Subject: Folding beach wheelchair for our hire points

We hire out mobility equipment at public beaches. Ordinary wheelchairs sink as soon as they leave the boardwalk, so many customers never reach the water. We want a folding beach wheelchair, pushed by an attendant, and would take about 2,000 a year.

Riders weigh up to 100 kg. The chair must cross dry loose sand, shingle and grass with no more than 25 kPa on the ground, turn on the spot, and stay upright on a 10 degree ramp facing any way. An attendant always has hold of it. They push or pull with up to 300 N, at a handle between 850 and 1,100 mm high. People lean on an armrest with 400 N, and put 250 N on the footrest.

Riders slide across from their own wheelchair, from either side. The seat should be 500 to 620 mm high, with at least 380 mm between the armrests. Our beach gates are 900 mm wide.

One person must fold it without tools, leaving no loose parts, to fit a car boot of 1,100 x 900 x 550 mm. It should weigh no more than 15 kg. It must not fold when pushed, tipped back or lifted, and must stay folded when carried.

It lives in salt water, sun and hot sand all season. Our huts have pumps with car-valve fittings, should anything need air.

We are aiming at 600 euros a chair, ex works. The maker is a medium-sized mobility firm with machining, sheet, tube, welding, coating and sewing shops. It has regular suppliers of castings, forgings, extrusions, composites, rubber, every usual kind of plastic moulding, and standard parts.

# The design

**Loads to carry**

Rider and chair together weigh about 1,150 N. The rider's centre lies about 200 mm behind the front axle on a 518 mm wheelbase, so each front wheel carries about 350 N. Tipped back over a step, each rear wheel carries about 570 N, and a 300 N push against a kerb puts as much on each front wheel. The other cases are the 300 N push, also against a kerb, 400 N on an arm's tip and 250 N on the footrest's front bar. I aim for no yield at 1.5 times the rider.

**Staying on top of the sand**

1. *Four soft air tyres at 14 to 20 kPa.* At 20 kPa they need 1,150 / 0.020 = 575 cm² of ground between them. A hard 50 mm tyre with an 80 mm long patch has 40 cm², and presses with about 70 kPa.
2. *Two front wheels.* A single one would carry about 700 N and need 350 cm². On a 134 mm wide tyre that is a patch 261 mm long, longer than the wheel's diameter.
3. *Smaller tyres in front:* 310 x 164 behind, 232 x 134 in front. The front wheels are casters that trail by 63, with swivels 382 apart. Pointing inward, the tyres pass by 2 x (191 - 63 - 116) = 24 mm. Tyres of 310 would overlap by 54.
4. *Soft PVC, rotationally moulded.* This makes a closed chamber in one piece from a cheap mould, which serves the price. Two identical ribbed hub halves in glass-filled polypropylene clamp each tyre, so one mould serves both sides.

**Folding round fat tyres**

5. *Fold fore and aft, not sideways.* A cross-braced chair keeps its length and height, here about 940 x 975, and the boot allows only one side over 900. Instead each side works like an umbrella. Front leg and seat hinge at the top of a sloping diagonal. The brace and the back frame's lower end meet at a knee that slides 200 mm down it. The width stays 811, and the folded chair measures about 955 x 811 x 500.
6. *A closed diagonal with a runner outside it.* A slider in a slotted tube would let sand in and open the section. The runner is an aluminium extrusion on two acetal shoes with 0.3 mm play.
7. *Diagonals of 40 x 20 x 2.5 aluminium 6061-T6.* Each weighs about 0.42 kg. Steel of the same outside and 1.5 wall would weigh 0.76. The top hinge stands at 155 + 540 sin 37° = 480 mm, which puts the middle of the cushion at 558.
8. *A steel cross tube, 22 x 2, bolted between the diagonals* through crush sleeves, since steel can't be welded to aluminium.

**Keeping it open, and keeping it shut**

9. *The rider's weight presses the runners on fixed stops.* A push on the handle works the other way, so a hook on the near side catches the knee. I estimate 750 N along the diagonal at a 300 N push. The hook pulls at 51° to it, so it carries 750 / cos 51° = 1,200 N. It is cast in 42CrMo4, and its throat is undercut 3° so that a pull draws it shut. A second hook would cost more and need a second hand.
10. *A lever on the near knee latches the folded chair.* Its tooth rides over a lug on the diagonal and drops behind a 28° dovetail. Both locks open by hand.

**Tubes that bend, and where**

11. *Front legs: steel S355, 20 x 2.5.* The worst moment is at the footrest's hinge hole, with the casters against a kerb: 150 x 252 + 570 x 57 + 250 x 199 / 2 = 95 Nm. On 450 mm³ that is 211 MPa. Welded 6061 keeps only about 115 MPa beside its welds, so aluminium legs lose.
12. *Back frame: one steel tube, 20 x 2.5,* forming push bar, posts and rear links. At the hip hole a push gives 300 x 416 / 2 = 62 Nm, or 139 MPa. An armrest's tip lies 273 mm ahead of that hole, so 400 N there puts up to 109 Nm on one post, or 243 MPa. The bar stands 960 mm high.
13. *Armrests: aluminium, 20 x 4.* At the tip, 400 N acts 268 mm beyond the bracket's ledge: 107 Nm on 684 mm³, or 157 MPa. They lift 87° for a side transfer.
14. *Footrest: steel hoop, 18 x 1.5,* resting on the front cross tube. It reaches 76 MPa.
15. *Carbon steel, phosphated and epoxy powder coated, for the frames; stainless 304 for the forks,* which stand lowest in the water. Stainless throughout would work against the price.
16. *The frame's hinges turn on 11.75 mm stainless bushes.* At top, hip and knee the M6 screw clamps the bush, so tightening it can't lock the hinge. At the footrest the bush is short, so its nut sets the friction.

**Making it, at 2,000 a year**

- Steel frames, forks and arms: saw, CNC bend at two diameters or more, drill in jigs with holes clear of the bends. Front frame, seat frame, footrest and forks are then welded in jigs.
- Head tubes: turn, weld to the legs, then bore the bearing seats.
- Diagonals: saw from stock, drill and bore.
- Runners: saw from one extrusion for both sides.
- Braces, lugs, lever: laser cut with rounded corners.
- Hook and armrest brackets: investment cast, then machined.
- Bushes, spacers, stems: turn.
- Hub halves and shoes: injection mould with even walls and ribs.
- Upholstery: cut and sew; foam cushions, a marine plywood seat board.
- Bought: sealed stainless bearings, A4 screws and nuts, 8V1 car-type valves, relief valves, plugs, buckle.

**Putting it together**

1. Weld and coat the frames.
2. Press the axle sleeves into the diagonals and bolt the cross member between them.
3. Slide the runners on from the top; fit hook spring, stops and end plugs.
4. Fit cushion and belts to the seat; pin seat and front frame to the diagonals.
5. Dress the back frame and pin it at the hips. Join the knees with braces and lever, then fit the hook.
6. Build the wheels. Press each bearing in only until it meets the distance tube, 0.3 mm short of its shoulder, so that the axle nut doesn't load the balls.
7. Fit forks, front wheels, footrest, armrests and rear wheels.
8. Inflate; check locks, fold and tracking.

**Against the brief**

- 100 kg rider: to be tested at 150 kg. Against a kerb the front legs reach 211 MPa, in steel of 355.
- 25 kPa on the ground: to be tested. Air gives up to 20, and the tyre's wall adds some. Whether 300 N pushes the chair through dry sand, shingle and grass is to be tried on each.
- Turning on the spot: to be tested hot. There are 24 mm between the tyres as moulded and an estimated 13 to 16 inflated, but only about 3 if hot sand halves the PVC's stiffness.
- 10° ramp: missed. Facing downhill I estimate only 10 to 12° once the front tyres sag. That leaves no margin, and a 300 N push against a kerb already unloads the rear wheels. The front wheels must stand further ahead of the rider; how far is to be worked out, and nearly all of it thickens the folded chair, which has only 50 mm to spare in the boot.
- 300 N push or pull: missed against a kerb, otherwise to be tested. There a push gives 300 x (960 - 116) = 253 Nm about the front axle and the weight only 1,150 x 200 = 230, so the chair tips forward. The front wheels' new place must cure this too. With one hook, the far knee gives an estimated 6 to 10 mm under a push.
- 400 N on an armrest, 250 N on the footrest: to be tested, with brackets and joints. The arm reaches 157 MPa, the back post up to 243 and the footrest 76.
- Handle height: met, 960 in a range of 850 to 1,100.
- Seat height: met, about 535 at the back to 580 in front, where 500 to 620 is asked.
- Between armrests: met, 428 between the grips for at least 380. The brackets reach further in, but only within 24 mm of the back posts.
- Sliding across from either side: to be tried. Both armrests lift 87°.
- Gate: met, 811 through 900.
- Boot: met as drawn, about 955 x 811 x 500 in 1,100 x 900 x 550; to be checked again once the front wheels have moved. The inflated front and rear tyres then touch lightly.
- One person, no tools, no loose parts: the layout allows it; to be tried. The casters must first be turned forward, and the footrest and armrests raised.
- Staying open and folded: to be tested.
- 15 kg: missed, at an estimated 16.8. Big tyres and steel frames are the price of the ground pressure and cost. Can the hire points accept this, plus what stronger parts add, or would they pay for lighter frames?
- Salt, sun, hot sand: to be tested. Hot sand softens the PVC, and the tyres swell further.
- Car-valve pump: the valve's thread fits. Whether every pump's head enters the valve's pocket, 21 mm wide at its floor, is to be tried. Such pumps can burst a tyre meant for 20 kPa, so each tyre has a relief valve that opens at 20, in a second pocket opposite the first. Whether it keeps up with the strongest pump, and shuts tight with sand in its pocket, is to be tested. A tyre filled to 20 in the cool lets air out in the sun, and needs filling again once it has cooled.
- 600 euros: not costed. Parts and labour must be priced before release, stronger parts included. Carbon steel frames, rotationally moulded tyres, shared hub halves and a single hook serve it.

Weak spots: there is no parking brake, so someone must hold the chair during a transfer. I accept that, since an attendant always has hold of it. Running one caster into a kerb at walking speed can bend a leg at its hinge hole, and the chair is not sized for the arm and kerb tests of ISO 7176-8. Legs, armrests, brackets and back posts must be sized for those tests, which will add weight. The model that follows has neither these stronger parts nor the front wheels' new place yet, and each of the two holds up its release. Taking off a rear wheel needs a spanner, which I accept.

design.py (build123d, millimetres) builds the pieces and their assembly, and ends with product, the parts list, where each made piece names the folder of its shop programs. Its other words: bodies: what moves as one, the first standing still; joins: how the copies of a body hold; joints: a tree, each at 0 in the pose drawn; after: joints that move first; holds_by: the pair that keeps a setting, or hand, or load; lifted: off the floor for this move; stops: copies that meet at the end of a range; loops: pins that close a linkage; rolls: how it runs on the floor; springs: their two ends; order: each copy with the way it comes from, and how far; show: about six seconds of the product at work; along: threaded on before the wire is fixed; carries: the load of its use; yearly: how many are made in a year; spec: the ratings, loads, sizes and flows of such a product. Part 1 of 2:

FILE: design.py
"""Folding beach wheelchair. It faces -x, and "near" is the rider's left (-y). Each side folds like an umbrella:
leg and seat hinge at the top of the diagonal; brace and back frame meet at a knee that runs along it.
The red hook locks it open and the black lever latches it folded; the casters are turned forward to fold.
An attendant pushes and holds it: it has no parking brake."""
from math import asin, atan2, cos, degrees, hypot, radians, sin, sqrt, tan

from build123d import *


# Stock
TUBE, WALL, THICK_WALL = 20, 1.5, 2.5  # legs and back carry the attendant's push and pull
SLIM, SLIM_WALL, CROSS_WALL = 18, 1.2, 2  # light tubes, and the wall of the two that tie the sides
BEND, STUB = 40, 20  # radius of the steel tubes' bends; a tube's end past its pivot
PLATE, THICK_PLATE, CLOTH, WEBBING, PIPING = 4, 6, 1, 1.5, 5
HOLE5, HOLE6, HOLE8, EYE = 5.3, 6.4, 8.4, 12
BUSH_D, FLANGE_D, FLANGE_T = EYE - 0.25, 15, 1.5  # every eye of the frame turns on a smooth bush, which its screw and locknut clamp
END_PLAY, KNEE_PLAY = 0.7, 0.5  # a bush is so much longer than its bare stack, which leaves room for the powder coat
WASHER, SPACER, STEEL_WASHER = 1, 5, 1.6  # nylon between the pieces of a pivot, and steel under its nut
DRAFT, TIGHT = 1, 0.045  # TIGHT: how much the hubs are stretched, on the radius, by their bearings
SIDES = (-1, 1)

# Layers, from the middle of the chair outward
LEG_Y = 164  # front legs and back posts
LEG_IN, LEG_OUT = LEG_Y - TUBE / 2, LEG_Y + TUBE / 2
BRACE_IN = LEG_IN - WASHER - THICK_PLATE
FOOT_Y = BRACE_IN - SPACER - SLIM / 2
LUG_IN, LUG_OUT = LEG_OUT + WASHER, LEG_OUT + WASHER + PLATE
RAIL_Y = LUG_OUT + TUBE / 2
DIAG_H, DIAG_W, DIAG_R = 40, 20, 3
DIAG_IN = LUG_OUT + WASHER
DIAG_Y, DIAG_OUT = DIAG_IN + DIAG_W / 2, DIAG_IN + DIAG_W

# Wheels: radii of tyre, crown, shoulder, hub, centre tower, bolt circle and valve; half is half the hub's length
B6001, B6900, B6902, B6903 = (12, 17.1, 28, 8), (10, 13.8, 22, 6), (15, 19.2, 28, 7), (17, 21.2, 30, 7)  # bore, inner ring, outside, width
REAR = dict(r=155, width=164, crown=125, shoulder=43, hub=62, tower=35, bolts=24, valve=92, half=72, dish=24, well=16, rim=6, ribs=6, bearing=B6001)
FRONT = dict(r=116, width=134, crown=93, shoulder=33, hub=46, tower=14, bolts=22, valve=73, half=57, dish=6, well=6, rim=8, ribs=3, bearing=B6900)
REAR_Y = 312
SEAM = 0.3  # the mould's line round each crown
TYRE_WALL, BEAD, BEAD_R, BEAD_PLAY = 2, 10, 6, 0.6  # the hub's flange laps the tyre by BEAD; the air closes the play
VALVE_POCKET, VALVE_DEEP, VALVE_HOLE = 21, 14, 11.5  # the standard rim hole for a valve
HUB_WALL, HUB_RIB, HUB_BOLTS, WELL, BOSS_R, POST_R = 3, 1.8, 3, 13.5, 9, 6  # a well takes an 8 mm socket
LIP, NOSE = 1.5, 3  # a lip leads each wheel bearing in; the spacers' noses reach past it
SEAT_FLOAT = 0.3  # wheel bearings are pressed in until they meet the distance tube, clear of their shoulders, so that the axle's nut doesn't load the balls
SLEEVE_D, SPIGOT_D, COLLAR_D, COLLAR_L = 28, 22, 30, 14  # round the M12 axle bolt

# Diagonal: a place on it is (along it from the top pivot, square above its axis)
SLOPE, AXLE_AT, DIAG_TOP, DIAG_TAIL = 37, 540, 20, 28
KNEE, FOLD = (228, 40), 200  # the knee's travel folds the chair to about 955 x 810 x 500
CROSS_AT, CROSS_BOLTS, CROSS_D, CROSS_FOOT = 400, (377, 460), 22, 26
CROSS_SLEEVE = (HOLE6, 10, DIAG_W - THICK_WALL)  # bore, outside and length of the sleeves through which those bolts clamp
DIAGONAL = Pos(-420, 0, REAR["r"] + AXLE_AT * sin(radians(SLOPE))) * Rot(0, SLOPE, 0)

RUNNER_L, RUNNER_WALL, RUNNER_OUT, RUNNER_HEAD, RUNNER_GAP, RUNNER_EAR = 40, 4, 19, 12, (-8, 2.2), 10  # across it, from the diagonal's axis outward
SHOE_T, SHOE_H, SHOE_PLAY = 2, 7, 0.3
POCKET_Y, POCKET_Z = DIAG_W / 2 + SHOE_PLAY + SHOE_T, DIAG_H / 2 + SHOE_PLAY + SHOE_T
FLOOR = POCKET_Z + RUNNER_WALL - KNEE[1]  # of the gap between its ears, from the knee

# Safety hook, on the near side. The rider's weight holds the runners on their stops; a 300 N push pulls the hook with 1200 N
STOP_D, STOP_T, STOP_Y = 18, 4, DIAG_Y + RUNNER_OUT + 1
LOCK = (KNEE[0] - (RUNNER_L + STOP_D) / 2, 4)
HOOK_Y, HOOK_T, HOOK_RIDGE, HOOK_LIFT, HOOK_BORE, PIN_D, THROAT_PLAY = STOP_Y + 0.3, 6, 2, 14, 10, 9.6, 0.7
PIVOT_END, KNEE_END = HOOK_Y + HOOK_T + HOOK_RIDGE + 0.3, HOOK_Y + HOOK_T + 0.3
HOOK_REACH = hypot(KNEE[0] - LOCK[0], KNEE[1] - LOCK[1])
HOOK_ANGLE = degrees(atan2(KNEE[1] - LOCK[1], KNEE[0] - LOCK[0]))
HOOK = DIAGONAL * Pos(LOCK[0], 0, LOCK[1]) * Rot(0, -HOOK_ANGLE, 0)
WIRE, COIL_R, COIL_PITCH, COIL_TURNS, PRELOAD = 1.4, 7.8, 1.6, 2.5, 40  # wound up by PRELOAD degrees when shut: 200 N mm, or 6 N at the hook's tab
SPRING_LEG, SPRING_ARM, SPRING_TANG, TANG_R, TANG_HOLE, SPRING_GAP = 14, 20, 4.6, 2.8, 3, 0.9
TANG = Vector(SPRING_LEG - 0.6, 0, COIL_R)  # its hole, in the spring's own side view
PEG_D, PEG_HOLE = 5, 9.7  # the hook's peg takes the spring, and stops it both ways in a hole of the diagonal
PEG = (-16, COIL_R + (WIRE + PEG_D) / 2)

# Knee lever, from the near knee. At the end of the fold its tooth rides over a lug on the diagonal and drops behind it
LEVER_BEND, LEVER_ANGLE, LEVER_L, LEVER_W, LEVER_GRIP, LEVER_LIFT = Vector(-40, 0, 14), 132, 60, 16, 50, 12
STOP_LUG_X, STOP_LUG_L, STOP_LUG_H, TOOTH_PLAY, DOVETAIL = RUNNER_L / 2 + SHOE_T, 13, 6, 0.8, 28  # the dovetail is steep enough that a pull draws the tooth in
LEVER_COIL = 180 + degrees(asin(-FLOOR / hypot(SPRING_ARM, COIL_R + WIRE / 2)) - atan2(COIL_R + WIRE / 2, SPRING_ARM))  # the way that its spring's arm points, to stand on the floor

# Front frame, casters and footrest
LEG_SLOPE, LEG_UPPER, LEG_LEAN, LEG_LOWER = 29.5, 158, 10, 93
ANKLE_AT, FRONT_CROSS_AT = 35, 68  # footrest pivot and cross tube, down from the leg's bend
BRACE_W, BRACE_HUMP, BRACE_R = 18, (40, 34), 70
HEAD_D, HEAD_BORE, HEAD_L, HEAD_Z = 34, 26, 60, 296
SWIVEL_LOW, SWIVEL_HIGH = 0.5, 46  # where the two bearings stand in the head tube
SWIVEL_PLAY, NECK_GAP = 0.3, 1  # the upper inner ring floats under the cap and over the stem's step, so that the cap's screw doesn't load the balls
CAP_D, CAP_L, CAP_WELL, SHIELD_L, STEM_TAP = 32, 10, (15, 4), 4, 17  # the screw clamps the cap on the stem's end
FORK_HALF, FORK_RAKE, FORK_L, FORK_TIP, STEM_D = 86, 21.5, 172, 22, 20
FORK_EYE = (10.4, 14, TUBE + 2)  # bore, outside and length of the eyes through which the axle clamps
FOOT_WALL = 1.5
FOOT_DROP, FOOT_RISE, FOOT_L, FOOT_BARS, BAR_D, BAR_UP = 73, 6, 148, (34, 98), 14, 3

# Seat, from the top pivot
SEAT_TILT, RAIL_Z, SEAT_FRONT, SEAT_BEND, TAIL_ANGLE, HIP_UP, TAIL_L = 6.5, 40, -100, 262, 51, 78, 100
SEAT_CROSS = Vector(268, 0, 20)
SEAT = Pos(DIAGONAL.position) * Rot(0, SEAT_TILT, 0)
BOARD_X, BOARD_L, BOARD_W, BOARD_T, BOARD_R, FOAM_T, PILOT = 76, 376, 392, 9, 45, 23, 2.8
BELT_W, BELT_X, BELT_END, BELT_SPACER, BUCKLE_Y = 38, 223, 16, 3, 32  # each belt is bolted to its rail
TAB_W, TAB_REACH = 22, 20
TABS = [(x, side * RAIL_Y, -90 * side) for x in (45, 190) for side in SIDES] + [(SEAT_FRONT, side * 120, 0) for side in SIDES]  # x, y, way they point
BOARD_Z = RAIL_Z + TUBE / 2 + PLATE
BELT_Z = BOARD_Z + BOARD_T + FOAM_T + CLOTH + WEBBING / 2

# Back, from the hip pivot in the seat's raised tails
LEAN, POST_L, HANDLE_LEAN, HANDLE_L, LINK_BEND, LINK_STUB = 8.5, 330, 30, 114, 116, 17
BACK_BAR_AT, BACK_BAR_D, BACK_BAR_TAP = 50, 16, 13
COVER_Z, NOTCH_Y, NOTCH_R, APRON_L, APRON_ANGLE, APRON_HALF = (12, 322), 136, 20, 64, 35, 136
PAD_Z, PAD_H, PAD_W, PAD_T, PAD_R = 164, 286, 218, 14, 22
GRIP_D, GRIP_WALL, GRIP_BARE = 32, 6.5, 13  # straight foam sleeve, which is stretched over its tube and takes its bends

# Armrests, from their pivot
ARM_Z, ARM_Y, ARM_LIFT, ARM_FLIP = 188, 230, 87, 270  # raised, and flipped right over to hang beside the back
ARM_TAIL, ARM_BEND_AT, ARM_BEND, ARM_L, ARM_BARE = 10, 135, 4, 168, 68
ARM_WALL, ARM_R, ARM_SLOT = 4, 100, TUBE + 2 * WASHER  # thick aluminium tube, which the ledge can't dent
ARM_STOP_AT, ARM_STOP_D = 30, 12  # the hanging arm meets a sleeve between the cheeks
BRACKET_WALL, BRACKET_X, BRACKET_Z, BRACKET_BOLTS, NOSE_L, LEDGE = 4, -14, (-37, 32), (22, -22), 20, 12.5
BRACKET_HALF, CHEEK_HALF = TUBE / 2 + BRACKET_WALL, TUBE / 2 + WASHER + BRACKET_WALL


def polar(length, angle):
    """A step in the side view, at an angle up from rearward."""
    return Vector(length * cos(radians(angle)), 0, length * sin(radians(angle)))


def xz(place):
    return Vector(place[0], 0, place[1])


def on(frame, point):
    return (frame * Pos(point)).position


def both_sides(points, y):
    """A side-view path, run up the near side and back down the far side."""
    return [p + Vector(0, -y, 0) for p in points] + [p + Vector(0, y, 0) for p in points[::-1]]


# Pivots and centre lines
TAIL_ROOT = Vector(SEAT_BEND, 0, RAIL_Z)
HIP = TAIL_ROOT + polar(HIP_UP, TAIL_ANGLE)
BACK = SEAT * Pos(HIP) * Rot(0, LEAN - SEAT_TILT, 0)
TOP, HIP_AT, KNEE_AT = DIAGONAL.position, BACK.position, on(DIAGONAL, xz(KNEE))
LOCK_AT, REAR_AXLE, BELT_AT = HOOK.position, on(DIAGONAL, (AXLE_AT, 0, 0)), Vector(BELT_X, 0, RAIL_Z)
LEG_BEND, LEG_DOWN = -polar(LEG_UPPER, LEG_SLOPE), -polar(1, 90 - LEG_LEAN)
LEG_PATH = [polar(STUB, LEG_SLOPE), LEG_BEND, LEG_BEND + LEG_DOWN * LEG_LOWER]
ANKLE, FRONT_CROSS = TOP + LEG_BEND + LEG_DOWN * ANKLE_AT, TOP + LEG_BEND + LEG_DOWN * FRONT_CROSS_AT
CASTER_X, CASTER_Y, CROWN_Z = FRONT_CROSS.X, LEG_OUT + HEAD_D / 2, FRONT["r"] + FORK_L * cos(radians(FORK_RAKE))
FORK_AXLE = polar(FORK_L, FORK_RAKE - 90)
FORK_PATH = both_sides([polar(FORK_L + FORK_TIP, FORK_RAKE - 90), Vector()], FORK_HALF)
FOOT_SLOPE = 90 - LEG_LEAN - degrees(asin((SLIM + TUBE) / 2 / (FRONT_CROSS_AT - ANKLE_AT)))  # the footrest lies on the cross tube
FOOT_BEND, FOOT_AHEAD = -polar(FOOT_DROP, FOOT_SLOPE), polar(1, 180 - FOOT_RISE)
FOOT_PATH = both_sides([polar(STUB, FOOT_SLOPE), FOOT_BEND, FOOT_BEND + FOOT_AHEAD * FOOT_L], FOOT_Y)
SEAT_PATH = both_sides([TAIL_ROOT + polar(TAIL_L, TAIL_ANGLE), TAIL_ROOT, Vector(SEAT_FRONT, 0, RAIL_Z)], RAIL_Y)
BACK_KNEE, POST_FOOT, POST_TOP = on(BACK.inverse(), KNEE_AT), Vector(0, 0, -LINK_BEND), Vector(0, 0, POST_L)
LINK_UP = (POST_FOOT - BACK_KNEE).normalized()
BACK_BAR, HANDLE = BACK_KNEE + LINK_UP * BACK_BAR_AT, POST_TOP + polar(HANDLE_L, 90 - HANDLE_LEAN)
BACK_PATH = both_sides([BACK_KNEE - LINK_UP * LINK_STUB, POST_FOOT, POST_TOP, HANDLE], LEG_Y)
BAR_GRIP_PATH = [Vector(0, 0, GRIP_BARE - HANDLE_L), Vector(), Vector(0, LEG_Y - 0.5, 0)]
ARM_CORNER = Vector(-ARM_BEND_AT, 0, 0)
ARM_PATH = [Vector(ARM_TAIL, 0, 0), ARM_CORNER, ARM_CORNER - polar(ARM_L, ARM_BEND)]
ARM_GRIP_PATH = [Vector(-ARM_BARE, 0, 0), *ARM_PATH[1:]]
ARM_STOP = Vector(-(TUBE + ARM_STOP_D) / 2, 0, -ARM_STOP_AT)
PEG_SWING = [on(DIAGONAL.inverse() * HOOK * Rot(0, -lift, 0), xz(PEG)) for lift in (0, HOOK_LIFT)]

# Cross holes, as (place, diameter)
DIAGONAL_HOLES = [(Vector(), EYE), (xz(LOCK), HOLE6), *[(Vector(x, 0, 0), HOLE6) for x in CROSS_BOLTS], (Vector(AXLE_AT, 0, 0), SPIGOT_D)]
STOP_HOLE, HOOK_TANG = (xz(LOCK), EYE), on(DIAGONAL.inverse() * HOOK, -TANG)
OUTER_HOLES = {-1: [STOP_HOLE, ((PEG_SWING[0] + PEG_SWING[1]) / 2, PEG_HOLE), (HOOK_TANG, TANG_HOLE)], 1: [STOP_HOLE]}  # in one wall of the near and the far diagonal
INNER_HOLES = [(Vector(x, 0, 0), CROSS_SLEEVE[1] + 0.2) for x in CROSS_BOLTS]
DRAIN, DRAIN_D = Vector(AXLE_AT + 11, 0, -DIAG_H / 2), 6
LEG_HOLES = [(Vector(), EYE), (ANKLE - TOP, EYE)]
FOOT_HOLES, FORK_HOLES, SEAT_HOLES, ARM_HOLES = [(Vector(), EYE)], [(FORK_AXLE, FORK_EYE[1] + 0.25)], [(HIP, EYE), (BELT_AT, HOLE6)], [(Vector(), HOLE6)]
BACK_HOLES = [(BACK_KNEE, EYE), (BACK_BAR, HOLE6), (Vector(), EYE), *[(Vector(0, 0, ARM_Z + z), HOLE5) for z in BRACKET_BOLTS]]
BRACKET_HOLES, CHEEK_HOLES = [(Vector(0, 0, z), HOLE5) for z in BRACKET_BOLTS], [(Vector(), HOLE6), (ARM_STOP, HOLE6)]
BOARD_SCREWS = [on(Pos(x - BOARD_X, y) * Rot(0, 0, way), (TAB_REACH, 0, 0)) for x, y, way in TABS]
ACROSS = Rot(90, 0, 0)  # turns z to the near side
HANGING, STANDING, REARWARD = (Align.CENTER, Align.CENTER, Align.MAX), (Align.CENTER, Align.CENTER, Align.MIN), (Align.MIN, Align.CENTER, Align.CENTER)


# ---- Shapes that several pieces share

def bent_tube(path, d, wall, holes=(), radius=BEND):
    with BuildPart() as tube:
        with BuildLine() as line:
            FilletPolyline(*path, radius=radius)
        with BuildSketch(Plane(path[0], z_dir=path[1] - path[0])):
            Circle(d / 2)
            if wall:
                Circle(d / 2 - wall, mode=Mode.SUBTRACT)
        sweep(path=line.wire())
        for place, size in holes:
            with Locations(Pos(place) * ACROSS):
                Hole(size / 2)
    return tube.part


def saddle_end(half, saddle):
    """Where a tube is sawn before its saddle is cut: the horns stay blunt."""
    return half - 0.3 * saddle


def cross_tube(d, wall, half, saddle=0):
    """A tube along y to +-half; with a saddle, it fits upright tubes of that size whose axes stand there."""
    with BuildPart() as tube:
        with BuildSketch(Plane.XZ):
            Circle(d / 2)
            if wall:
                Circle(d / 2 - wall, mode=Mode.SUBTRACT)
        extrude(amount=saddle_end(half, saddle), both=True)
        if saddle:
            with Locations((0, half), (0, -half)):
                Hole(saddle / 2)
    return tube.part


def turned(*corners):
    """A round piece about z, from its (radius, z) corners."""
    with BuildPart() as piece:
        with BuildSketch(Plane.XZ):
            Polygon(*corners, align=None)
        revolve(axis=Axis.Z)
    return piece.part


def ring(bore, outside, length):
    return turned((bore / 2, 0), (outside / 2, 0), (outside / 2, length), (bore / 2, length))


def plate(corners, radius, holes=(), thick=PLATE):
    """A plate in the side view; holes are (x, z, diameter)."""
    with BuildPart() as piece:
        with BuildSketch(Plane.XZ):
            with BuildLine():
                FilletPolyline(*corners, radius=radius, close=True)
            make_face()
            for x, z, d in holes:
                with Locations((x, z)):
                    Circle(d / 2, mode=Mode.SUBTRACT)
        extrude(amount=thick / 2, both=True)
    return piece.part


def nosed_sleeve(bore, outside, nose, length):
    """Corners of a sleeve whose nose bears on a bearing's inner ring only."""
    r = outside / 2
    return [(bore / 2, 0), (r - 0.5, 0), (r, 0.5), (r, length - NOSE - 0.5), (r - 0.5, length - NOSE), (nose / 2, length - NOSE), (nose / 2, length), (bore / 2, length)]


def bush(body, flange=(FLANGE_D, FLANGE_T), pin=0):
    """Corners of a bush on an M6 screw, from the screw's head inward: a pin for the hook, a flange, and the body"""
    r, root = flange[0] / 2, pin + flange[1]
    outer = [(PIN_D / 2, 0), (PIN_D / 2, pin)] if pin else []
    return [(HOLE6 / 2, 0), *outer, (r - 0.5, pin), (r, pin + 0.5), (r, root), (BUSH_D / 2, root), (BUSH_D / 2, root + body - 0.4), (BUSH_D / 2 - 0.4, root + body), (HOLE6 / 2, root + body)]


def band(start, heading, steps, thickness):
    """The section of a cloth that runs by steps: (straight, then a turn to the left in degrees, its radius)."""
    with BuildSketch() as section:
        with BuildLine(mode=Mode.PRIVATE) as line:
            at, way = Vector(start), Vector(heading)
            for straight, turn, radius in steps:
                at = Line(at, at + way * straight) @ 1
                if turn:
                    arc = JernArc(at, way, radius, turn)
                    at, way = arc @ 1, arc % 1
        trace(line.wire(), thickness)
    return section.sketch


def pillow(length, width, corner, height, edge, floor=0):
    with BuildPart() as piece:
        with BuildSketch(Plane.XY.offset(floor)):
            RectangleRounded(length, width, corner)
        extrude(amount=height - floor)
        fillet(piece.faces().sort_by(Axis.Z)[-1].edges(), edge)
    return piece.part


# ---- Rear frame

def diagonal_tube(side):
    with BuildPart() as diagonal:
        with BuildSketch(Plane.YZ.offset(-DIAG_TOP)):
            RectangleRounded(DIAG_W, DIAG_H, DIAG_R)
            RectangleRounded(DIAG_W - 2 * THICK_WALL, DIAG_H - 2 * THICK_WALL, DIAG_R - THICK_WALL, mode=Mode.SUBTRACT)
        extrude(amount=DIAG_TOP + AXLE_AT + DIAG_TAIL)
        for place, d in DIAGONAL_HOLES:
            with Locations(Pos(place) * ACROSS):
                Hole(d / 2)
        with Locations(Pos(DRAIN) * Rot(180, 0, 0)):
            Hole(DRAIN_D / 2, 2 * THICK_WALL)
        for wall, holes in ((side, OUTER_HOLES[side]), (-side, INNER_HOLES)):
            for place, d in holes:
                with Locations(Pos(place.X, wall * DIAG_W / 2, place.Z) * Rot(-90 * wall, 0, 0)):
                    Hole(d / 2, 2 * THICK_WALL)
    return diagonal.part


def make_near_diagonal():
    return diagonal_tube(-1)


def make_far_diagonal():
    return diagonal_tube(1)


SPIGOT_R = SPIGOT_D / 2 + 0.02  # pressed through both walls, up to its shoulder
AXLE_SLEEVE = [(6.15, 0), (SPIGOT_R - 0.5, 0), (SPIGOT_R, 1), (SPIGOT_R, DIAG_W), (SLEEVE_D / 2, DIAG_W), *nosed_sleeve(12.3, SLEEVE_D, 16.5, REAR_Y - REAR["half"] - DIAG_IN)[3:]]
WHEEL_COLLAR = nosed_sleeve(12.3, COLLAR_D, 16.5, COLLAR_L)


def make_axle_sleeve():
    return turned(*AXLE_SLEEVE)


def make_wheel_collar():
    return turned(*WHEEL_COLLAR)


def make_rear_cross_tube():
    return cross_tube(CROSS_D, CROSS_WALL, DIAG_IN - THICK_PLATE)


def make_cross_sleeve():
    return ring(*CROSS_SLEEVE)


def make_cross_foot():
    """Welded to the cross tube and bolted to the diagonal; the runner's lips pass above and below it."""
    (first, last), half = (x - CROSS_AT for x in CROSS_BOLTS), CROSS_FOOT / 2
    return plate([(first - 10, -half), (last + 10, -half), (last + 10, half), (first - 10, half)], 10, [(first, 0, HOLE6), (last, 0, HOLE6), (0, 0, 12)], THICK_PLATE)


def make_stop_lug():
    """It ends the fold. Only its two sides are welded, so that its ends stay clean"""
    return plate([(0, 0), (STOP_LUG_L, 0), (STOP_LUG_L + STOP_LUG_H * tan(radians(DOVETAIL)), STOP_LUG_H), (0, STOP_LUG_H)], 0.5, thick=THICK_PLATE)

# ---- Pivots, knees and locks

PIVOT_IN, KNEE_IN, ANKLE_IN = LEG_IN - WASHER - END_PLAY, BRACE_IN - KNEE_PLAY, FOOT_Y - SLIM / 2 - WASHER  # where each pivot's steel washer lies
STOP_BODY, RUNNER_Y = STOP_Y - STOP_T - DIAG_IN - THICK_WALL, DIAG_Y + RUNNER_EAR
PIVOT_BUSH = bush(DIAG_OUT - PIVOT_IN)
ANKLE_BUSH = bush(LEG_OUT - ANKLE_IN - 0.4)  # short, so that its nut sets the footrest's friction
KNEE_BUSH = bush(RUNNER_Y - KNEE_IN, (STOP_D, STOP_Y - RUNNER_Y), KNEE_END - STOP_Y)

HOOK_PIVOT, STOP_BUSH = bush(STOP_BODY, (STOP_D, STOP_T), PIVOT_END - STOP_Y), bush(STOP_BODY, (STOP_D, STOP_T))  # their flanges stop the open runners


def make_pivot_bush():
    return turned(*PIVOT_BUSH)


def make_ankle_bush():
    return turned(*ANKLE_BUSH)


def make_knee_bush():
    return turned(*KNEE_BUSH)


def make_hook_pivot():
    return turned(*HOOK_PIVOT)


def make_stop_bush():
    return turned(*STOP_BUSH)


def runner_section():
    """(y, z) corners: a C that is open toward the cross member and relieved for its bolts' heads, under two ears."""
    y, z, inner, deck, top, lip = POCKET_Y, POCKET_Z, LUG_IN - DIAG_Y, POCKET_Z + RUNNER_WALL, KNEE[1] + RUNNER_HEAD, POCKET_Z - SHOE_H
    first, last = RUNNER_GAP
    return [(inner, -deck), (RUNNER_OUT, -deck), (RUNNER_OUT, deck), (RUNNER_EAR, deck), (RUNNER_EAR, top), (last, top), (last, deck), (first, deck), (first, top), (inner, top),
            (inner, lip), (-y, lip), (-y, z), (y, z), (y, 7), (y + 2, 7), (y + 2, -7), (y, -7), (y, -z), (-y, -z), (-y, -lip), (inner, -lip)]


def make_runner():
    """Cut from an extrusion; its origin is on the diagonal's axis under the knee, and +y is outward"""
    with BuildPart() as runner:
        with BuildSketch(Plane.YZ) as profile:
            Polygon(*runner_section(), align=None)
            fillet(profile.vertices(), 0.5)
        extrude(amount=RUNNER_L / 2, both=True)
        with BuildSketch(Plane.XZ) as side_view:
            with Locations((0, KNEE[1] + RUNNER_HEAD)):
                Rectangle(RUNNER_L, 3 * DIAG_H, align=(Align.CENTER, Align.MAX))
            fillet(side_view.vertices().group_by(Axis.Y)[-1], RUNNER_HEAD)
        extrude(amount=DIAG_W, both=True, mode=Mode.INTERSECT)
        with Locations(Pos(0, 0, KNEE[1]) * ACROSS):
            Hole(EYE / 2)
    return runner.part


def make_runner_shoe():
    """A channel that wipes the diagonal's edge; a rib at each end keeps it in the runner"""
    inside, lean = POCKET_Y - SHOE_T, (SHOE_H - SHOE_T) * tan(radians(DRAFT))
    with BuildPart() as shoe:
        with BuildSketch(Plane.YZ):
            Polygon((0, 0), (POCKET_Y - 0.5, 0), (POCKET_Y, 0.5), (POCKET_Y, SHOE_T), (POCKET_Y - lean, SHOE_H), (inside + lean, SHOE_H), (inside, SHOE_T), (0, SHOE_T), align=None)
            mirror(about=Plane.YZ)
        extrude(amount=RUNNER_L / 2 + SHOE_T, both=True)
        with GridLocations(RUNNER_L + SHOE_T, 0, 2, 1):
            Box(SHOE_T, 2 * inside, SHOE_T, align=HANGING)
    return shoe.part


LEVER_TIP, LEVER_TANG = LEVER_BEND + polar(LEVER_L, LEVER_ANGLE), polar(TANG.X, LEVER_COIL) + polar(TANG.Z, LEVER_COIL - 90)


def make_knee_lever():
    """Shut, its tail lies on the runner's floor; pushed forward, its heel stands there. The nose ahead of the tooth is a ramp."""
    across, heel, slant = polar(LEVER_W / 2, LEVER_ANGLE - 90), on(Rot(0, LEVER_LIFT, 0), (-16, 0, FLOOR)), tan(radians(DOVETAIL))
    tip = Vector(STOP_LUG_X + STOP_LUG_L + TOOTH_PLAY + slant, 0, DIAG_H / 2 + 1 - KNEE[1])
    corners = [(tip, 0.5), (tip + Vector(4, 0, 0), 3), (tip + polar(21, 24), 2), (Vector(46, 0, -2), 10), (Vector(2, 0, 13), 15), (LEVER_BEND + across, 25), (LEVER_TIP + across, 5),
               (LEVER_TIP - across, 5), (LEVER_BEND - across, 30), (Vector(-23, 0, -1), 5), (heel, 1), (Vector(10, 0, FLOOR), 5), (Vector(tip.X + (FLOOR - tip.Z) * slant, 0, FLOOR), 0.5)]
    return plate([(p.X, p.Z) for p, radius in corners], [radius for p, radius in corners], [(0, 0, EYE), (LEVER_TANG.X, LEVER_TANG.Z, TANG_HOLE)])


def make_safety_hook():
    """Pivot at the origin, throat along +x, finger tab behind; z is outward."""
    spine, undercut = [Vector(-29, 4.5), Vector(14, 14), Vector(HOOK_REACH, 6)], 3
    with BuildPart() as hook:
        with BuildSketch() as outline:
            with BuildLine(mode=Mode.PRIVATE) as line:
                ThreePointArc(*spine)
            SlotArc(line.wire(), 16)
            Circle(11)
            with Locations((HOOK_REACH, 3)):
                Circle(13)
            with BuildLine(mode=Mode.PRIVATE) as throat:  # undercut by so many degrees, so that a pull draws it shut
                JernArc((HOOK_REACH, 0), Vector(0, -1).rotate(Axis.Z, -undercut), HOOK_REACH, -25)
            SlotArc(throat.wire(), PIN_D + 2 * THROAT_PLAY, mode=Mode.SUBTRACT)
            fillet(outline.vertices().sort_by(Axis.Y).filter_by(lambda v: v.X > HOOK_REACH / 2)[:2], 1)
        extrude(amount=HOOK_T, taper=DRAFT)
        with BuildSketch(Plane.XY.offset(HOOK_T)):  # stiffening ridge and pivot boss
            with BuildLine(mode=Mode.PRIVATE) as line:
                ThreePointArc(*[p + Vector(0, 4) for p in spine])
            SlotArc(line.wire(), 4)
            Circle(8)
        extrude(amount=HOOK_RIDGE, taper=DRAFT)
        with Locations(PEG):
            Cone(PEG_D / 2 - 0.05, PEG_D / 2 + 0.08, HOOK_Y - DIAG_OUT + THICK_WALL, align=HANGING)
        Hole(HOOK_BORE / 2)
    return hook.part


def make_lock_spring():
    """One shuts the hook: tang in the diagonal, arm under the peg. One shuts the lever: tang in the lever, arm on the runner's floor"""
    with BuildPart() as spring:
        with BuildLine() as wire:
            coil = Helix(COIL_PITCH, COIL_PITCH * COIL_TURNS, COIL_R, mode=Mode.PRIVATE).rotate(Axis.Z, 90)
            FilletPolyline((SPRING_LEG, COIL_R, -SPRING_TANG), (SPRING_LEG, COIL_R, 0), coil @ 0, radius=TANG_R)
            add(coil)
            Line(coil @ 1, coil @ 1 + Vector(SPRING_ARM, 0))
        with BuildSketch(Plane((SPRING_LEG, COIL_R, -SPRING_TANG))):
            Circle(WIRE / 2)
        sweep(path=wire.wire(), transition=Transition.TRANSFORMED)
    return spring.part


# ---- Front frame, casters and footrest

def make_front_leg():
    return bent_tube(LEG_PATH, TUBE, THICK_WALL, LEG_HOLES)


def make_front_cross_tube():
    return cross_tube(TUBE, CROSS_WALL, LEG_Y, TUBE)


def make_brace():
    end = KNEE_AT - ANKLE
    with BuildPart() as brace:
        with BuildSketch(Plane.XZ):
            with BuildLine(mode=Mode.PRIVATE) as line:
                FilletPolyline((0, 0), BRACE_HUMP, (end.X, end.Z), radius=BRACE_R)
            SlotArc(line.wire(), BRACE_W)
            with Locations((0, 0), (end.X, end.Z)):
                Circle(EYE)
                Circle(EYE / 2, mode=Mode.SUBTRACT)
            with Locations(line.wire() @ 0.37, line.wire() @ 0.82):  # it hangs by these for coating
                Circle(2.25, mode=Mode.SUBTRACT)
        extrude(amount=THICK_PLATE / 2, both=True)
    return brace.part


LOW_SEAT, HIGH_SEAT = B6903[2] / 2 - 0.01, B6902[2] / 2 - 0.01  # N7 seats for a 6903 and a 6902 bearing, bored after welding


def head_tube(stock=0):
    """Its corners, with so much left in the seats."""
    low, high, shoulder = LOW_SEAT - stock, HIGH_SEAT - stock, SWIVEL_LOW + B6903[3]
    return [(LOW_SEAT + 0.4, 0), (HEAD_D / 2, 0), (HEAD_D / 2, HEAD_L), (HIGH_SEAT + 0.4, HEAD_L), (high, HEAD_L - 0.4 - stock), (high, SWIVEL_HIGH),
            (HEAD_BORE / 2, SWIVEL_HIGH), (HEAD_BORE / 2, shoulder), (low, shoulder), (low, 0.4 + stock)]


def make_head_tube():
    return turned(*head_tube())


STEM_FOOT, STEM_SHOULDER, STEM_NECK = -saddle_end(0, TUBE), HEAD_Z + SWIVEL_LOW - SHIELD_L - CROWN_Z, HEAD_Z + SWIVEL_HIGH - NECK_GAP - CROWN_Z
STEM_TOP = STEM_NECK + NECK_GAP + B6902[3] + SWIVEL_PLAY
CAP_TOP, LOW_JOURNAL, HIGH_JOURNAL = STEM_TOP + CAP_L, B6903[0] / 2 - 0.01, B6902[0] / 2 - 0.01
STEM = [(0, STEM_FOOT), (STEM_D / 2, STEM_FOOT), (STEM_D / 2, STEM_SHOULDER), (LOW_JOURNAL, STEM_SHOULDER), (LOW_JOURNAL, STEM_NECK), (HIGH_JOURNAL, STEM_NECK),
        (HIGH_JOURNAL, STEM_TOP - 0.4), (HIGH_JOURNAL - 0.4, STEM_TOP), (0, STEM_TOP)]
HEAD_CAP = [(HOLE8 / 2, 0), (CAP_D / 2 - 1, 0), (CAP_D / 2, 1), (CAP_D / 2, 2.5), (HIGH_SEAT - 1, 2.5), (HIGH_SEAT - 1, CAP_L - 1), (9.3, CAP_L - 1), (9.3, CAP_L), (HOLE8 / 2, CAP_L)]
DUST_SHIELD = [(8.55, 0), (CAP_D / 2, 0), (CAP_D / 2, SHIELD_L - 1), (STEM_D / 2, SHIELD_L - 1), (STEM_D / 2, SHIELD_L), (8.55, SHIELD_L)]


def make_stem():
    with BuildPart() as stem:
        add(turned(*STEM))
        with Locations(ACROSS):
            Hole(TUBE / 2)
        with Locations((0, 0, STEM_TOP)):
            Hole(4, STEM_TAP + 2)  # M8
    return stem.part


def make_head_cap():
    """Its nose sits on the stem and hangs the lifted fork on the upper inner ring, and its rim covers the head tube; z points down."""
    with BuildPart() as cap:
        add(turned(*HEAD_CAP))
        Cylinder(CAP_WELL[0] / 2, CAP_WELL[1], align=STANDING, mode=Mode.SUBTRACT)
    return cap.part


def make_dust_shield():
    return turned(*DUST_SHIELD)


def make_fork():
    return bent_tube(FORK_PATH, TUBE, WALL, FORK_HOLES)


def make_fork_eye():
    return ring(*FORK_EYE)


FORK_IN, FORK_OUT = FORK_HALF - FORK_EYE[2] / 2, FORK_HALF + FORK_EYE[2] / 2
FORK_SPACER = nosed_sleeve(10.3, 22, 13.4, FORK_IN - FRONT["half"])


def make_fork_spacer():
    return turned(*FORK_SPACER)


def make_footrest():
    return bent_tube(FOOT_PATH, SLIM, FOOT_WALL, FOOT_HOLES)


def make_footrest_bar():
    """Its saddles are open below (+x), so that it drops on the footrest's sides."""
    with BuildPart() as bar:
        add(cross_tube(BAR_D, SLIM_WALL, saddle_end(FOOT_Y, SLIM)))
        with BuildSketch():
            with Locations(*[(BAR_UP + SLIM / 2, side * FOOT_Y) for side in SIDES]):
                SlotCenterToCenter(SLIM, SLIM)
        extrude(amount=BAR_D, both=True, mode=Mode.SUBTRACT)
    return bar.part


# ---- Wheels, about z

def valve_seat(w):
    return Vector(w["valve"], 0, w["width"] / 2 - VALVE_DEEP)


def relief_seat(w):
    """Opposite the valve, in a pocket like its own."""
    return Vector(-w["valve"], 0, valve_seat(w).Z)


def tyre_body(w, inset=0):
    """The tyre's outside or, with an inset, its air room."""
    high, seat, bore = w["width"] / 2 - w["shoulder"], w["half"] - HUB_WALL - inset, w["hub"] - BEAD + inset
    centre = w["r"] - SEAM - w["crown"]  # of the crown's arc
    reach = centre + sqrt((w["crown"] - w["shoulder"]) ** 2 - high ** 2)  # (reach, high) is the shoulder's centre
    turn, shoulder = degrees(asin(high / (w["crown"] - w["shoulder"]))), w["shoulder"] - inset
    with BuildPart() as body:
        with BuildSketch(Plane.XZ):
            with BuildLine():
                crown = CenterArc((centre, 0), w["crown"] - inset, 0, turn)
                wall = CenterArc((reach, high), shoulder, turn, 180 - degrees(asin((seat - high) / shoulder)) - turn)
                FilletPolyline(wall @ 1, (bore + seat * tan(radians(DRAFT)), seat), (bore, 0), radius=BEAD_R - inset)
                Line((bore, 0), crown @ 0)
            make_face()
            if not inset:
                Polygon((w["r"] - 1, 0), (w["r"], 0), (w["r"] - 1, 2), align=None)
            mirror(about=Plane.XZ)
        revolve(axis=Axis.Z)
        for seat_at in (valve_seat(w), relief_seat(w)):
            with BuildPart(Plane(seat_at).offset(-inset), mode=Mode.SUBTRACT) as pocket:
                Cone(VALVE_POCKET / 2 + inset, VALVE_POCKET / 2 + inset + 4, 2 * VALVE_DEEP, align=STANDING)
                fillet(pocket.edges().sort_by(Axis.Z)[0], 3 + inset)
    return body.part


def tyre(w):
    with BuildPart() as piece:
        add(tyre_body(w))
        add(tyre_body(w, TYRE_WALL), mode=Mode.SUBTRACT)
        with Locations(valve_seat(w), relief_seat(w)):
            Hole(VALVE_HOLE / 2, 2 * TYRE_WALL)
    return piece.part


def make_rear_tyre():
    return tyre(REAR)


def make_front_tyre():
    return tyre(FRONT)


def bearing_seat(w, stock=0):
    """Corners of a hub's bearing seat, from its mouth to its shoulder; as moulded it has stock"""
    r, top, cup = w["bearing"][2] / 2 - TIGHT, w["half"], w["half"] - w["bearing"][3] - SEAT_FLOAT
    mouth = [(r - stock, top + LIP), (r - stock - 0.2, cup + stock)] if stock else [(r + 0.3, top + LIP), (r, top + 0.3), (r, cup)]
    return [*mouth, (w["bearing"][2] / 2 - 2.5, cup + stock)]


def guide(w):
    """Radius and top of the hole behind a bearing, which keeps the distance tube in line for the axle"""
    return distance_tube(w)[2][0] + 0.4, w["half"] - w["bearing"][3] - 1


def hub_half(w, stock=0):
    """Two of these meet at z = 0 and clamp the tyre between their flanges; stock is left in the bearing's seat."""
    top, web, bore, lean = w["half"], w["half"] - w["dish"], w["hub"] - BEAD - BEAD_PLAY, tan(radians(DRAFT))
    flange, seat, cup, tower = top - HUB_WALL, w["bearing"][2] / 2, top - w["bearing"][3] - HUB_WALL, w["tower"]
    under, barrel, floor = web - HUB_WALL, bore + web * lean - HUB_WALL, flange - w["well"]
    hollow = tower > w["bolts"]  # the rear tower is wide, and cored from behind
    with BuildPart() as hub:
        with BuildSketch(Plane.XZ):
            with BuildLine():
                FilletPolyline((bore, 0), (bore + flange * lean, flange), (w["hub"], flange), radius=BEAD_R)
                Polyline((w["hub"], flange), (w["hub"], top), (w["hub"] - w["rim"], top), (barrel + w["dish"] * 0.7 * lean, top - w["dish"] / 4 - 1), (barrel, web),
                         (tower + w["dish"] * lean, web), (tower, top), (seat + 2, top), (seat + 1.8, top + LIP), *bearing_seat(w, stock), (seat - 2.5, guide(w)[1]), guide(w), (guide(w)[0], cup),
                         *[(seat + 2.8, cup), (seat + 3, flange), (tower - HUB_WALL, flange), (tower - HUB_WALL + w["dish"] * lean, under)] * hollow,
                         (bore - 2.2 - under * lean * 0.6, under), (bore - 2.2, 0), (bore, 0))
            make_face()
        revolve(axis=Axis.Z)
        with BuildSketch(Plane.XY.offset(web)):  # ribs
            with PolarLocations((tower + barrel) / 2, w["ribs"], 180 / w["ribs"]):
                Rectangle(barrel - tower + 3, HUB_RIB + w["dish"] * lean)
        extrude(amount=w["dish"] * 3 / 4 - 1, taper=DRAFT * 0.6)
        for radial, length, taper in ((3, under + 1, -DRAFT * 0.6), (2.2, -4, 2 * DRAFT)):  # ribs inside end in tongues, which centre the other half
            with BuildSketch():
                with PolarLocations(bore - 3.4, 3, 30):
                    Rectangle(radial, 2)
            extrude(amount=length, taper=taper)
        with PolarLocations(w["bolts"], HUB_BOLTS):  # the bolts' bosses, and posts that meet those of the other half
            add(turned((0, 0), (POST_R - 0.7, 0), (POST_R, floor), (BOSS_R - 0.2, floor), (BOSS_R, flange if hollow else web), (BOSS_R - 0.1, top), (0, top)))
            Cone(HOLE5 / 2 + 0.9, HOLE5 / 2 + 0.2, floor, align=STANDING, mode=Mode.SUBTRACT)
        with Locations((0, 0, top)), PolarLocations(w["bolts"], HUB_BOLTS):
            Cone(WELL / 2 - 0.15, WELL / 2, w["well"], align=HANGING, mode=Mode.SUBTRACT)
            Hole(HOLE5 / 2, w["well"] + HUB_WALL)
    return hub.part


def make_rear_hub():
    return hub_half(REAR)


def make_front_hub():
    return hub_half(FRONT)


def distance_tube(w):
    """Corners of the tube between a wheel's inner rings. It bears the axle nut's 35 Nm behind and 20 Nm in front"""
    bore, r, length = w["bearing"][0] / 2 + 0.2, round(w["bearing"][1]) / 2, 2 * (w["half"] - w["bearing"][3])
    return [(bore, 0), (r - 0.3, 0), (r, 0.3), (r, length - 0.3), (r - 0.3, length), (bore, length)]


def make_rear_distance_tube():
    return turned(*distance_tube(REAR))


def make_front_distance_tube():
    return turned(*distance_tube(FRONT))


# ---- Seat

def make_seat_frame():
    return bent_tube(SEAT_PATH, TUBE, WALL, SEAT_HOLES)


def make_front_lug():
    return plate([(-11, -13), (11, -13), (22, RAIL_Z + 4), (-22, RAIL_Z + 4)], 8, [(0, 0, EYE)])


def make_rear_lug():
    return plate([(-25.5, 22), (-25.5, 10), (-13, -13), (12, -13), (41, 21), (14, 50)], 7, [(0, 0, HOLE5)])


def make_seat_tab():
    """It lies across the rail, and is welded from below along both of the grooves between them"""
    return plate([(-9, -TAB_W / 2), (TAB_REACH + 7, -TAB_W / 2), (TAB_REACH + 7, TAB_W / 2), (-9, TAB_W / 2)], 3, [(TAB_REACH, 0, 4.5)])


def make_seat_cross_tube():
    return cross_tube(SLIM, SLIM_WALL, LUG_IN)


def make_seat_board():
    with BuildPart() as board:
        with BuildSketch():
            RectangleRounded(BOARD_L, BOARD_W, BOARD_R)
        extrude(amount=BOARD_T)
        with Locations(*BOARD_SCREWS):
            Hole(PILOT / 2)
    return board.part


def seat_shape(grow=0, floor=-BOARD_T):
    return pillow(BOARD_L + 2 * grow, BOARD_W + 2 * grow, BOARD_R + grow, FOAM_T + grow, FOAM_T - 2 + grow, floor)


def pad_shape(grow=0):
    return pillow(PAD_H + 2 * grow, PAD_W + 2 * grow, PAD_R + grow, PAD_T + grow, PAD_T - 2 + grow)


def make_seat_foam():
    return seat_shape(floor=0)


def make_seat_cover():
    with BuildPart() as cover:
        add(seat_shape(CLOTH))
        add(seat_shape(), mode=Mode.SUBTRACT)
    return cover.part


def piping_sizes(length, width, corner):
    """Path and corner radius of a welt that lies round a cover; its ends meet at +x."""
    out = CLOTH + PIPING / 2
    x, y = length / 2 + out, width / 2 + out
    return [Vector(p) for p in ((x, 0.5), (x, y), (-x, y), (-x, -y), (x, -y), (x, -0.5))], corner + out


def piping(*outline):
    path, radius = piping_sizes(*outline)
    return bent_tube(path, PIPING, 0, radius=radius)


def make_seat_piping():
    return piping(BOARD_L, BOARD_W, BOARD_R)

BELT_EDGE = RAIL_Y + TUBE / 2 + BELT_SPACER + WEBBING / 2
BELT_START = (-BELT_EDGE, RAIL_Z - BELT_END)
NEAR_BELT, FAR_BELT = (-62, 16, 30, BUCKLE_Y - 39), (-110, 13, 18, -BUCKLE_Y - 20)  # the slack's place, radius and reach, and the buckle's bar

def belt_steps(slack_y, slack_r, reach, bar_y):
    """From its bolt on the seat's rail, up over the cushion, through a loop of slack and round the buckle's bar; the slack lies square"""
    high, foot = 14, 5
    neck = foot + WEBBING
    return [(BELT_Z - BELT_START[1] - high, -90, high), (slack_y - neck + BELT_EDGE - high, 180, foot), (reach, -180, slack_r), (2 * (reach + neck), -180, slack_r), (reach, 180, foot),
            (bar_y - slack_y - neck, 195, 3.75), (22, 0, 0)]


def belt(sizes):
    with BuildPart() as strap:
        with BuildSketch(Plane.YZ):
            add(band(BELT_START, (0, 1), belt_steps(*sizes), WEBBING))
        extrude(amount=BELT_W / 2, both=True)
        with Locations(Pos(0, -BELT_EDGE, RAIL_Z) * ACROSS):  # hot-punched, so that it can't fray
            Hole(HOLE6 / 2)
    return strap.part


def make_near_belt():
    return belt(NEAR_BELT)


def make_far_belt():
    return belt(FAR_BELT)


# ---- Back and armrests

def make_back_frame():
    return bent_tube(BACK_PATH, TUBE, THICK_WALL, BACK_HOLES)


def make_back_bar():
    with BuildPart() as bar:
        add(cross_tube(BACK_BAR_D, 0, LEG_Y, TUBE))
        with Locations(*[Pos(0, side * LEG_IN, 0) * Rot(-90 * side, 0, 0) * Pos(0, 0, 2) for side in SIDES]):
            Hole(3, BACK_BAR_TAP + 2)  # M6
    return bar.part


def make_bar_grip():
    return bent_tube(BAR_GRIP_PATH, GRIP_D, GRIP_WALL)


WRAP_R, WRAP_BACK, FOLD_R = (TUBE + CLOTH) / 2, 35, 3  # the cover's panel lies behind the posts; its sleeves wrap forward and are sewn to it
WRAP_SLANT = (WRAP_R * (1 + cos(radians(WRAP_BACK))) - CLOTH - FOLD_R * (1 - cos(radians(WRAP_BACK)))) / sin(radians(WRAP_BACK))
SLEEVE_START = NOTCH_Y + NOTCH_R
SLEEVE_STEPS = [(LEG_Y - SLEEVE_START, 180 + WRAP_BACK, WRAP_R), (WRAP_SLANT, -WRAP_BACK, FOLD_R), (12, 0, 0)]
APRON_STEPS = [(2, -APRON_ANGLE, FOLD_R), (APRON_L, 0, 0)]
SLEEVES = [(COVER_Z[0], ARM_Z + BRACKET_Z[0] - 2), (ARM_Z + BRACKET_Z[1] + 2, COVER_Z[1])]


def make_back_cover():
    (low, notch_low), (notch_high, high) = SLEEVES
    with BuildPart() as cover:
        with BuildSketch(Plane.YZ.offset(WRAP_R)):  # panel, notched for the armrest's bracket
            with Locations((0, low)):
                Rectangle(SLEEVE_START, high - low, align=Align.MIN)
            with Locations((LEG_Y, (notch_low + notch_high) / 2)):
                RectangleRounded(2 * (LEG_Y - NOTCH_Y), notch_high - notch_low, NOTCH_R, mode=Mode.SUBTRACT)
        extrude(amount=CLOTH / 2, both=True)
        for start, end in SLEEVES:
            with BuildSketch(Plane.XY.offset(start)):
                add(band((WRAP_R, SLEEVE_START), (0, 1), SLEEVE_STEPS, CLOTH))
            extrude(amount=end - start, dir=(0, 0, 1))
        with BuildSketch(Plane.XZ):
            add(band((WRAP_R, low), (0, -1), APRON_STEPS, CLOTH))
        extrude(amount=APRON_HALF, dir=(0, 1, 0))
        mirror(about=Plane.XZ)
    return cover.part


def make_pad_foam():
    return pad_shape()


def make_pad_cover():
    with BuildPart() as cover:
        add(pad_shape(CLOTH))
        add(pad_shape(), mode=Mode.SUBTRACT)
    return cover.part


def make_pad_piping():
    return piping(PAD_H, PAD_W, PAD_R)


BRACKET_SLOTS = [(0, TUBE + 0.3, BRACKET_X + BRACKET_WALL), (ARM_Y - LEG_Y, ARM_SLOT, BRACKET_X)]  # y, width and floor, for post and arm


def bracket_casting():
    """A channel round the post, an outrigger and two cheeks, all open to the rear, and a solid nose that takes 400 N on the arm; the origin is on the post's axis."""
    arm, (low, high), wall, tip = ARM_Y - LEG_Y, BRACKET_Z, BRACKET_WALL, BRACKET_X - NOSE_L
    inner, outer, ledge, under = arm - CHEEK_HALF, arm + CHEEK_HALF, -TUBE / 2, -TUBE / 2 - LEDGE
    face, side_view = Plane.YZ.offset(BRACKET_X), Plane.XZ.offset(-outer)
    underside = [(28, low), (38, under + 2), (inner, under + 2), (inner, low), (outer, low)]  # it leaves room for a spanner on the stop's nut
    with BuildPart() as bracket:
        with BuildSketch(face):
            Polygon((-BRACKET_HALF, low), *underside, (outer, high), (inner, high), (inner, 16), (32, 12), (BRACKET_HALF, 14), (BRACKET_HALF, high), (-BRACKET_HALF, high), align=None)
        extrude(amount=-2 * BRACKET_X)
        with BuildSketch(face.offset(wall + 1.5)) as hollow:  # the outrigger's hollow
            Polygon((BRACKET_HALF, low + wall), (26, low + wall), (36, under + 6.5), (inner, under + 6.5), (inner, 12), (32, 8), (BRACKET_HALF, 10), align=None)
            fillet(hollow.vertices(), 1)
        extrude(amount=30, mode=Mode.SUBTRACT)
        for y, width, floor in BRACKET_SLOTS:  # with stock for the mill
            with Locations((floor, y)):
                Box(30, width - 1.6, 4 * high, align=REARWARD, mode=Mode.SUBTRACT)
        with BuildSketch(side_view):  # the cheeks' rounded backs
            with BuildLine():
                back = FilletPolyline((-4, high), (13.5, 15), (13.5, -17), (-2, low), radius=18)
                Polyline(back @ 1, (16, low), (16, high), back @ 0)
            make_face()
        extrude(amount=2 * CHEEK_HALF, mode=Mode.SUBTRACT)
        with BuildPart() as nose:  # the level arm lies on its ledge; a gusset ties it to the channel
            with BuildSketch(face):
                Polygon((BRACKET_HALF, low), *underside, (outer, ledge + 3), (BRACKET_HALF, ledge + 3), align=None)
                with Locations((arm, ledge + 12), (arm, under - 12)):
                    RectangleRounded(ARM_SLOT, 24, 1, mode=Mode.SUBTRACT)
            extrude(amount=-NOSE_L)
            with BuildSketch(side_view):
                Polygon((BRACKET_X - 8, low), (tip, low), (tip, ledge - 7), align=None)
            extrude(amount=outer, mode=Mode.SUBTRACT)
            with BuildSketch():
                Polygon((BRACKET_X, BRACKET_HALF), (tip, inner - wall), (tip, BRACKET_HALF), align=None)
            extrude(amount=low, mode=Mode.SUBTRACT)
    return bracket.part


def make_far_bracket():
    with BuildPart() as bracket:
        add(bracket_casting())
        for (y, width, floor), holes in zip(BRACKET_SLOTS, (BRACKET_HOLES, CHEEK_HOLES)):
            with Locations((floor, y)):
                Box(30, width, 4 * BRACKET_Z[1], align=REARWARD, mode=Mode.SUBTRACT)
            for place, d in holes:
                with Locations(Pos(place.X, y, place.Z) * ACROSS):
                    Cylinder(d / 2, width + 2 * BRACKET_WALL, mode=Mode.SUBTRACT)
    return bracket.part


def make_near_bracket():
    return mirror(make_far_bracket(), Plane.XZ)


def make_arm():
    return bent_tube(ARM_PATH, TUBE, ARM_WALL, ARM_HOLES, ARM_R)


def make_arm_grip():
    return bent_tube(ARM_GRIP_PATH, GRIP_D, GRIP_WALL, radius=ARM_R)


# ---- Bought parts

def button_screw(d, length):
    head, high = {6: (10.5, 3.3), 8: (14, 4.4)}[d]
    return socket_screw(d, length, [(head / 2, 0), (head / 2, high * 0.15), (head * 0.42, high * 0.55), (head * 0.22, high)], high)


def cap_screw(length, d=5):
    r = {5: 8.5, 6: 10}[d] / 2
    return socket_screw(d, length, [(r, 0), (r, 0.9 * d), (0.9 * r, d)], d)


def socket_screw(d, length, head, high):
    with BuildPart() as screw:
        add(turned((0, -length), (d / 2 - 0.6, -length), (d / 2, 0.6 - length), (d / 2, 0), *head, (0, high)))
        with BuildSketch(Plane.XY.offset(high)):
            RegularPolygon({5: 2, 6: 2, 8: 2.5}[d], 6, major_radius=False)
        extrude(amount=-high * 0.6, mode=Mode.SUBTRACT)
    return screw.part


def hexagon(flats, high):
    with BuildPart() as block:
        with BuildSketch():
            RegularPolygon(flats / 2, 6, major_radius=False)
        extrude(amount=high)
        add(turned((0, 0), (flats / 2 - 0.1, 0), (flats * 0.6, flats * 0.08), (flats * 0.6, high - flats * 0.08), (flats / 2 - 0.1, high), (0, high)), mode=Mode.INTERSECT)
    return block.part


def hex_bolt(d, length):
    with BuildPart() as bolt:
        add(hexagon(*{10: (16, 6.4), 12: (18, 7.5)}[d]))
        Cylinder(d / 2, length, align=HANGING)
    return bolt.part


def locknut(d):
    flats, body, high = {5: (8, 4.7, 6.2), 6: (10, 5.2, 7), 10: (16, 8.4, 11.4), 12: (18, 10.8, 14.4)}[d]
    with BuildPart() as nut:
        add(hexagon(flats, body))
        add(turned((0, body), (flats * 0.47, body), (flats * 0.4, high), (0, high)))
        Hole(d / 2)
    return nut.part


def tube_plug(d, wall, head=None, high=3, deep=11):
    """Four ribs bend back against the tube's bore."""
    r, bore = (head or d) / 2, d / 2 - wall
    ribs = [corner for z in (-deep * k / 4.6 for k in (4, 3, 2, 1)) for corner in ((bore - 1.2, z), (bore, z), (bore, z + 0.9), (bore - 1.2, z + 0.9))]
    return turned((0, 0), (bore - 2.4, 0), (bore - 2.4, -deep), (bore - 1.2, -deep), *ribs, (bore - 1.2, 0), (r, 0), (r, high * 0.4), (r - high * 0.6, high), (0, high))


def diagonal_plug():
    with BuildPart() as plug:
        add(pillow(DIAG_H, DIAG_W, DIAG_R, 5, 2))
        for z, high, inset in ((-13, 13, THICK_WALL + 1.2), *[(-2.8 * k, 0.9, THICK_WALL) for k in range(1, 5)]):  # sleeve and ribs
            with BuildSketch(Plane.XY.offset(z)):
                RectangleRounded(DIAG_H - 2 * inset, DIAG_W - 2 * inset, DIAG_R - THICK_WALL)
                RectangleRounded(DIAG_H - 10, DIAG_W - 10, 0.5, mode=Mode.SUBTRACT)
            extrude(amount=high)
    return plug.part


def lever_grip():
    with BuildPart() as grip:
        add(pillow(LEVER_W + 4, PLATE + 5, 4, 2.5, 2, -LEVER_GRIP))
        Box(LEVER_W + 0.1, PLATE + 0.1, LEVER_GRIP, align=HANGING, mode=Mode.SUBTRACT)
    return grip.part


def tyre_valve(top=((5, 3), (5, 11), (4, 12), (0, 12))):
    """Its barb spreads behind the tyre's wall, and its flange is bonded to the outside."""
    r = VALVE_HOLE / 2 - 0.05
    return turned((0, -6), (r - 0.7, -6), (r + 0.8, -TYRE_WALL - 0.5), (r + 0.8, -TYRE_WALL), (r, -TYRE_WALL), (r, 0), (7.5, 0), (7.5, 2.5), *top)


def tapping_screw():
    return turned((0, -13), (2.1, -9.6), (2.1, 0), (4, 0), (4, 2), (2.6, 3.5), (0, 3.5))
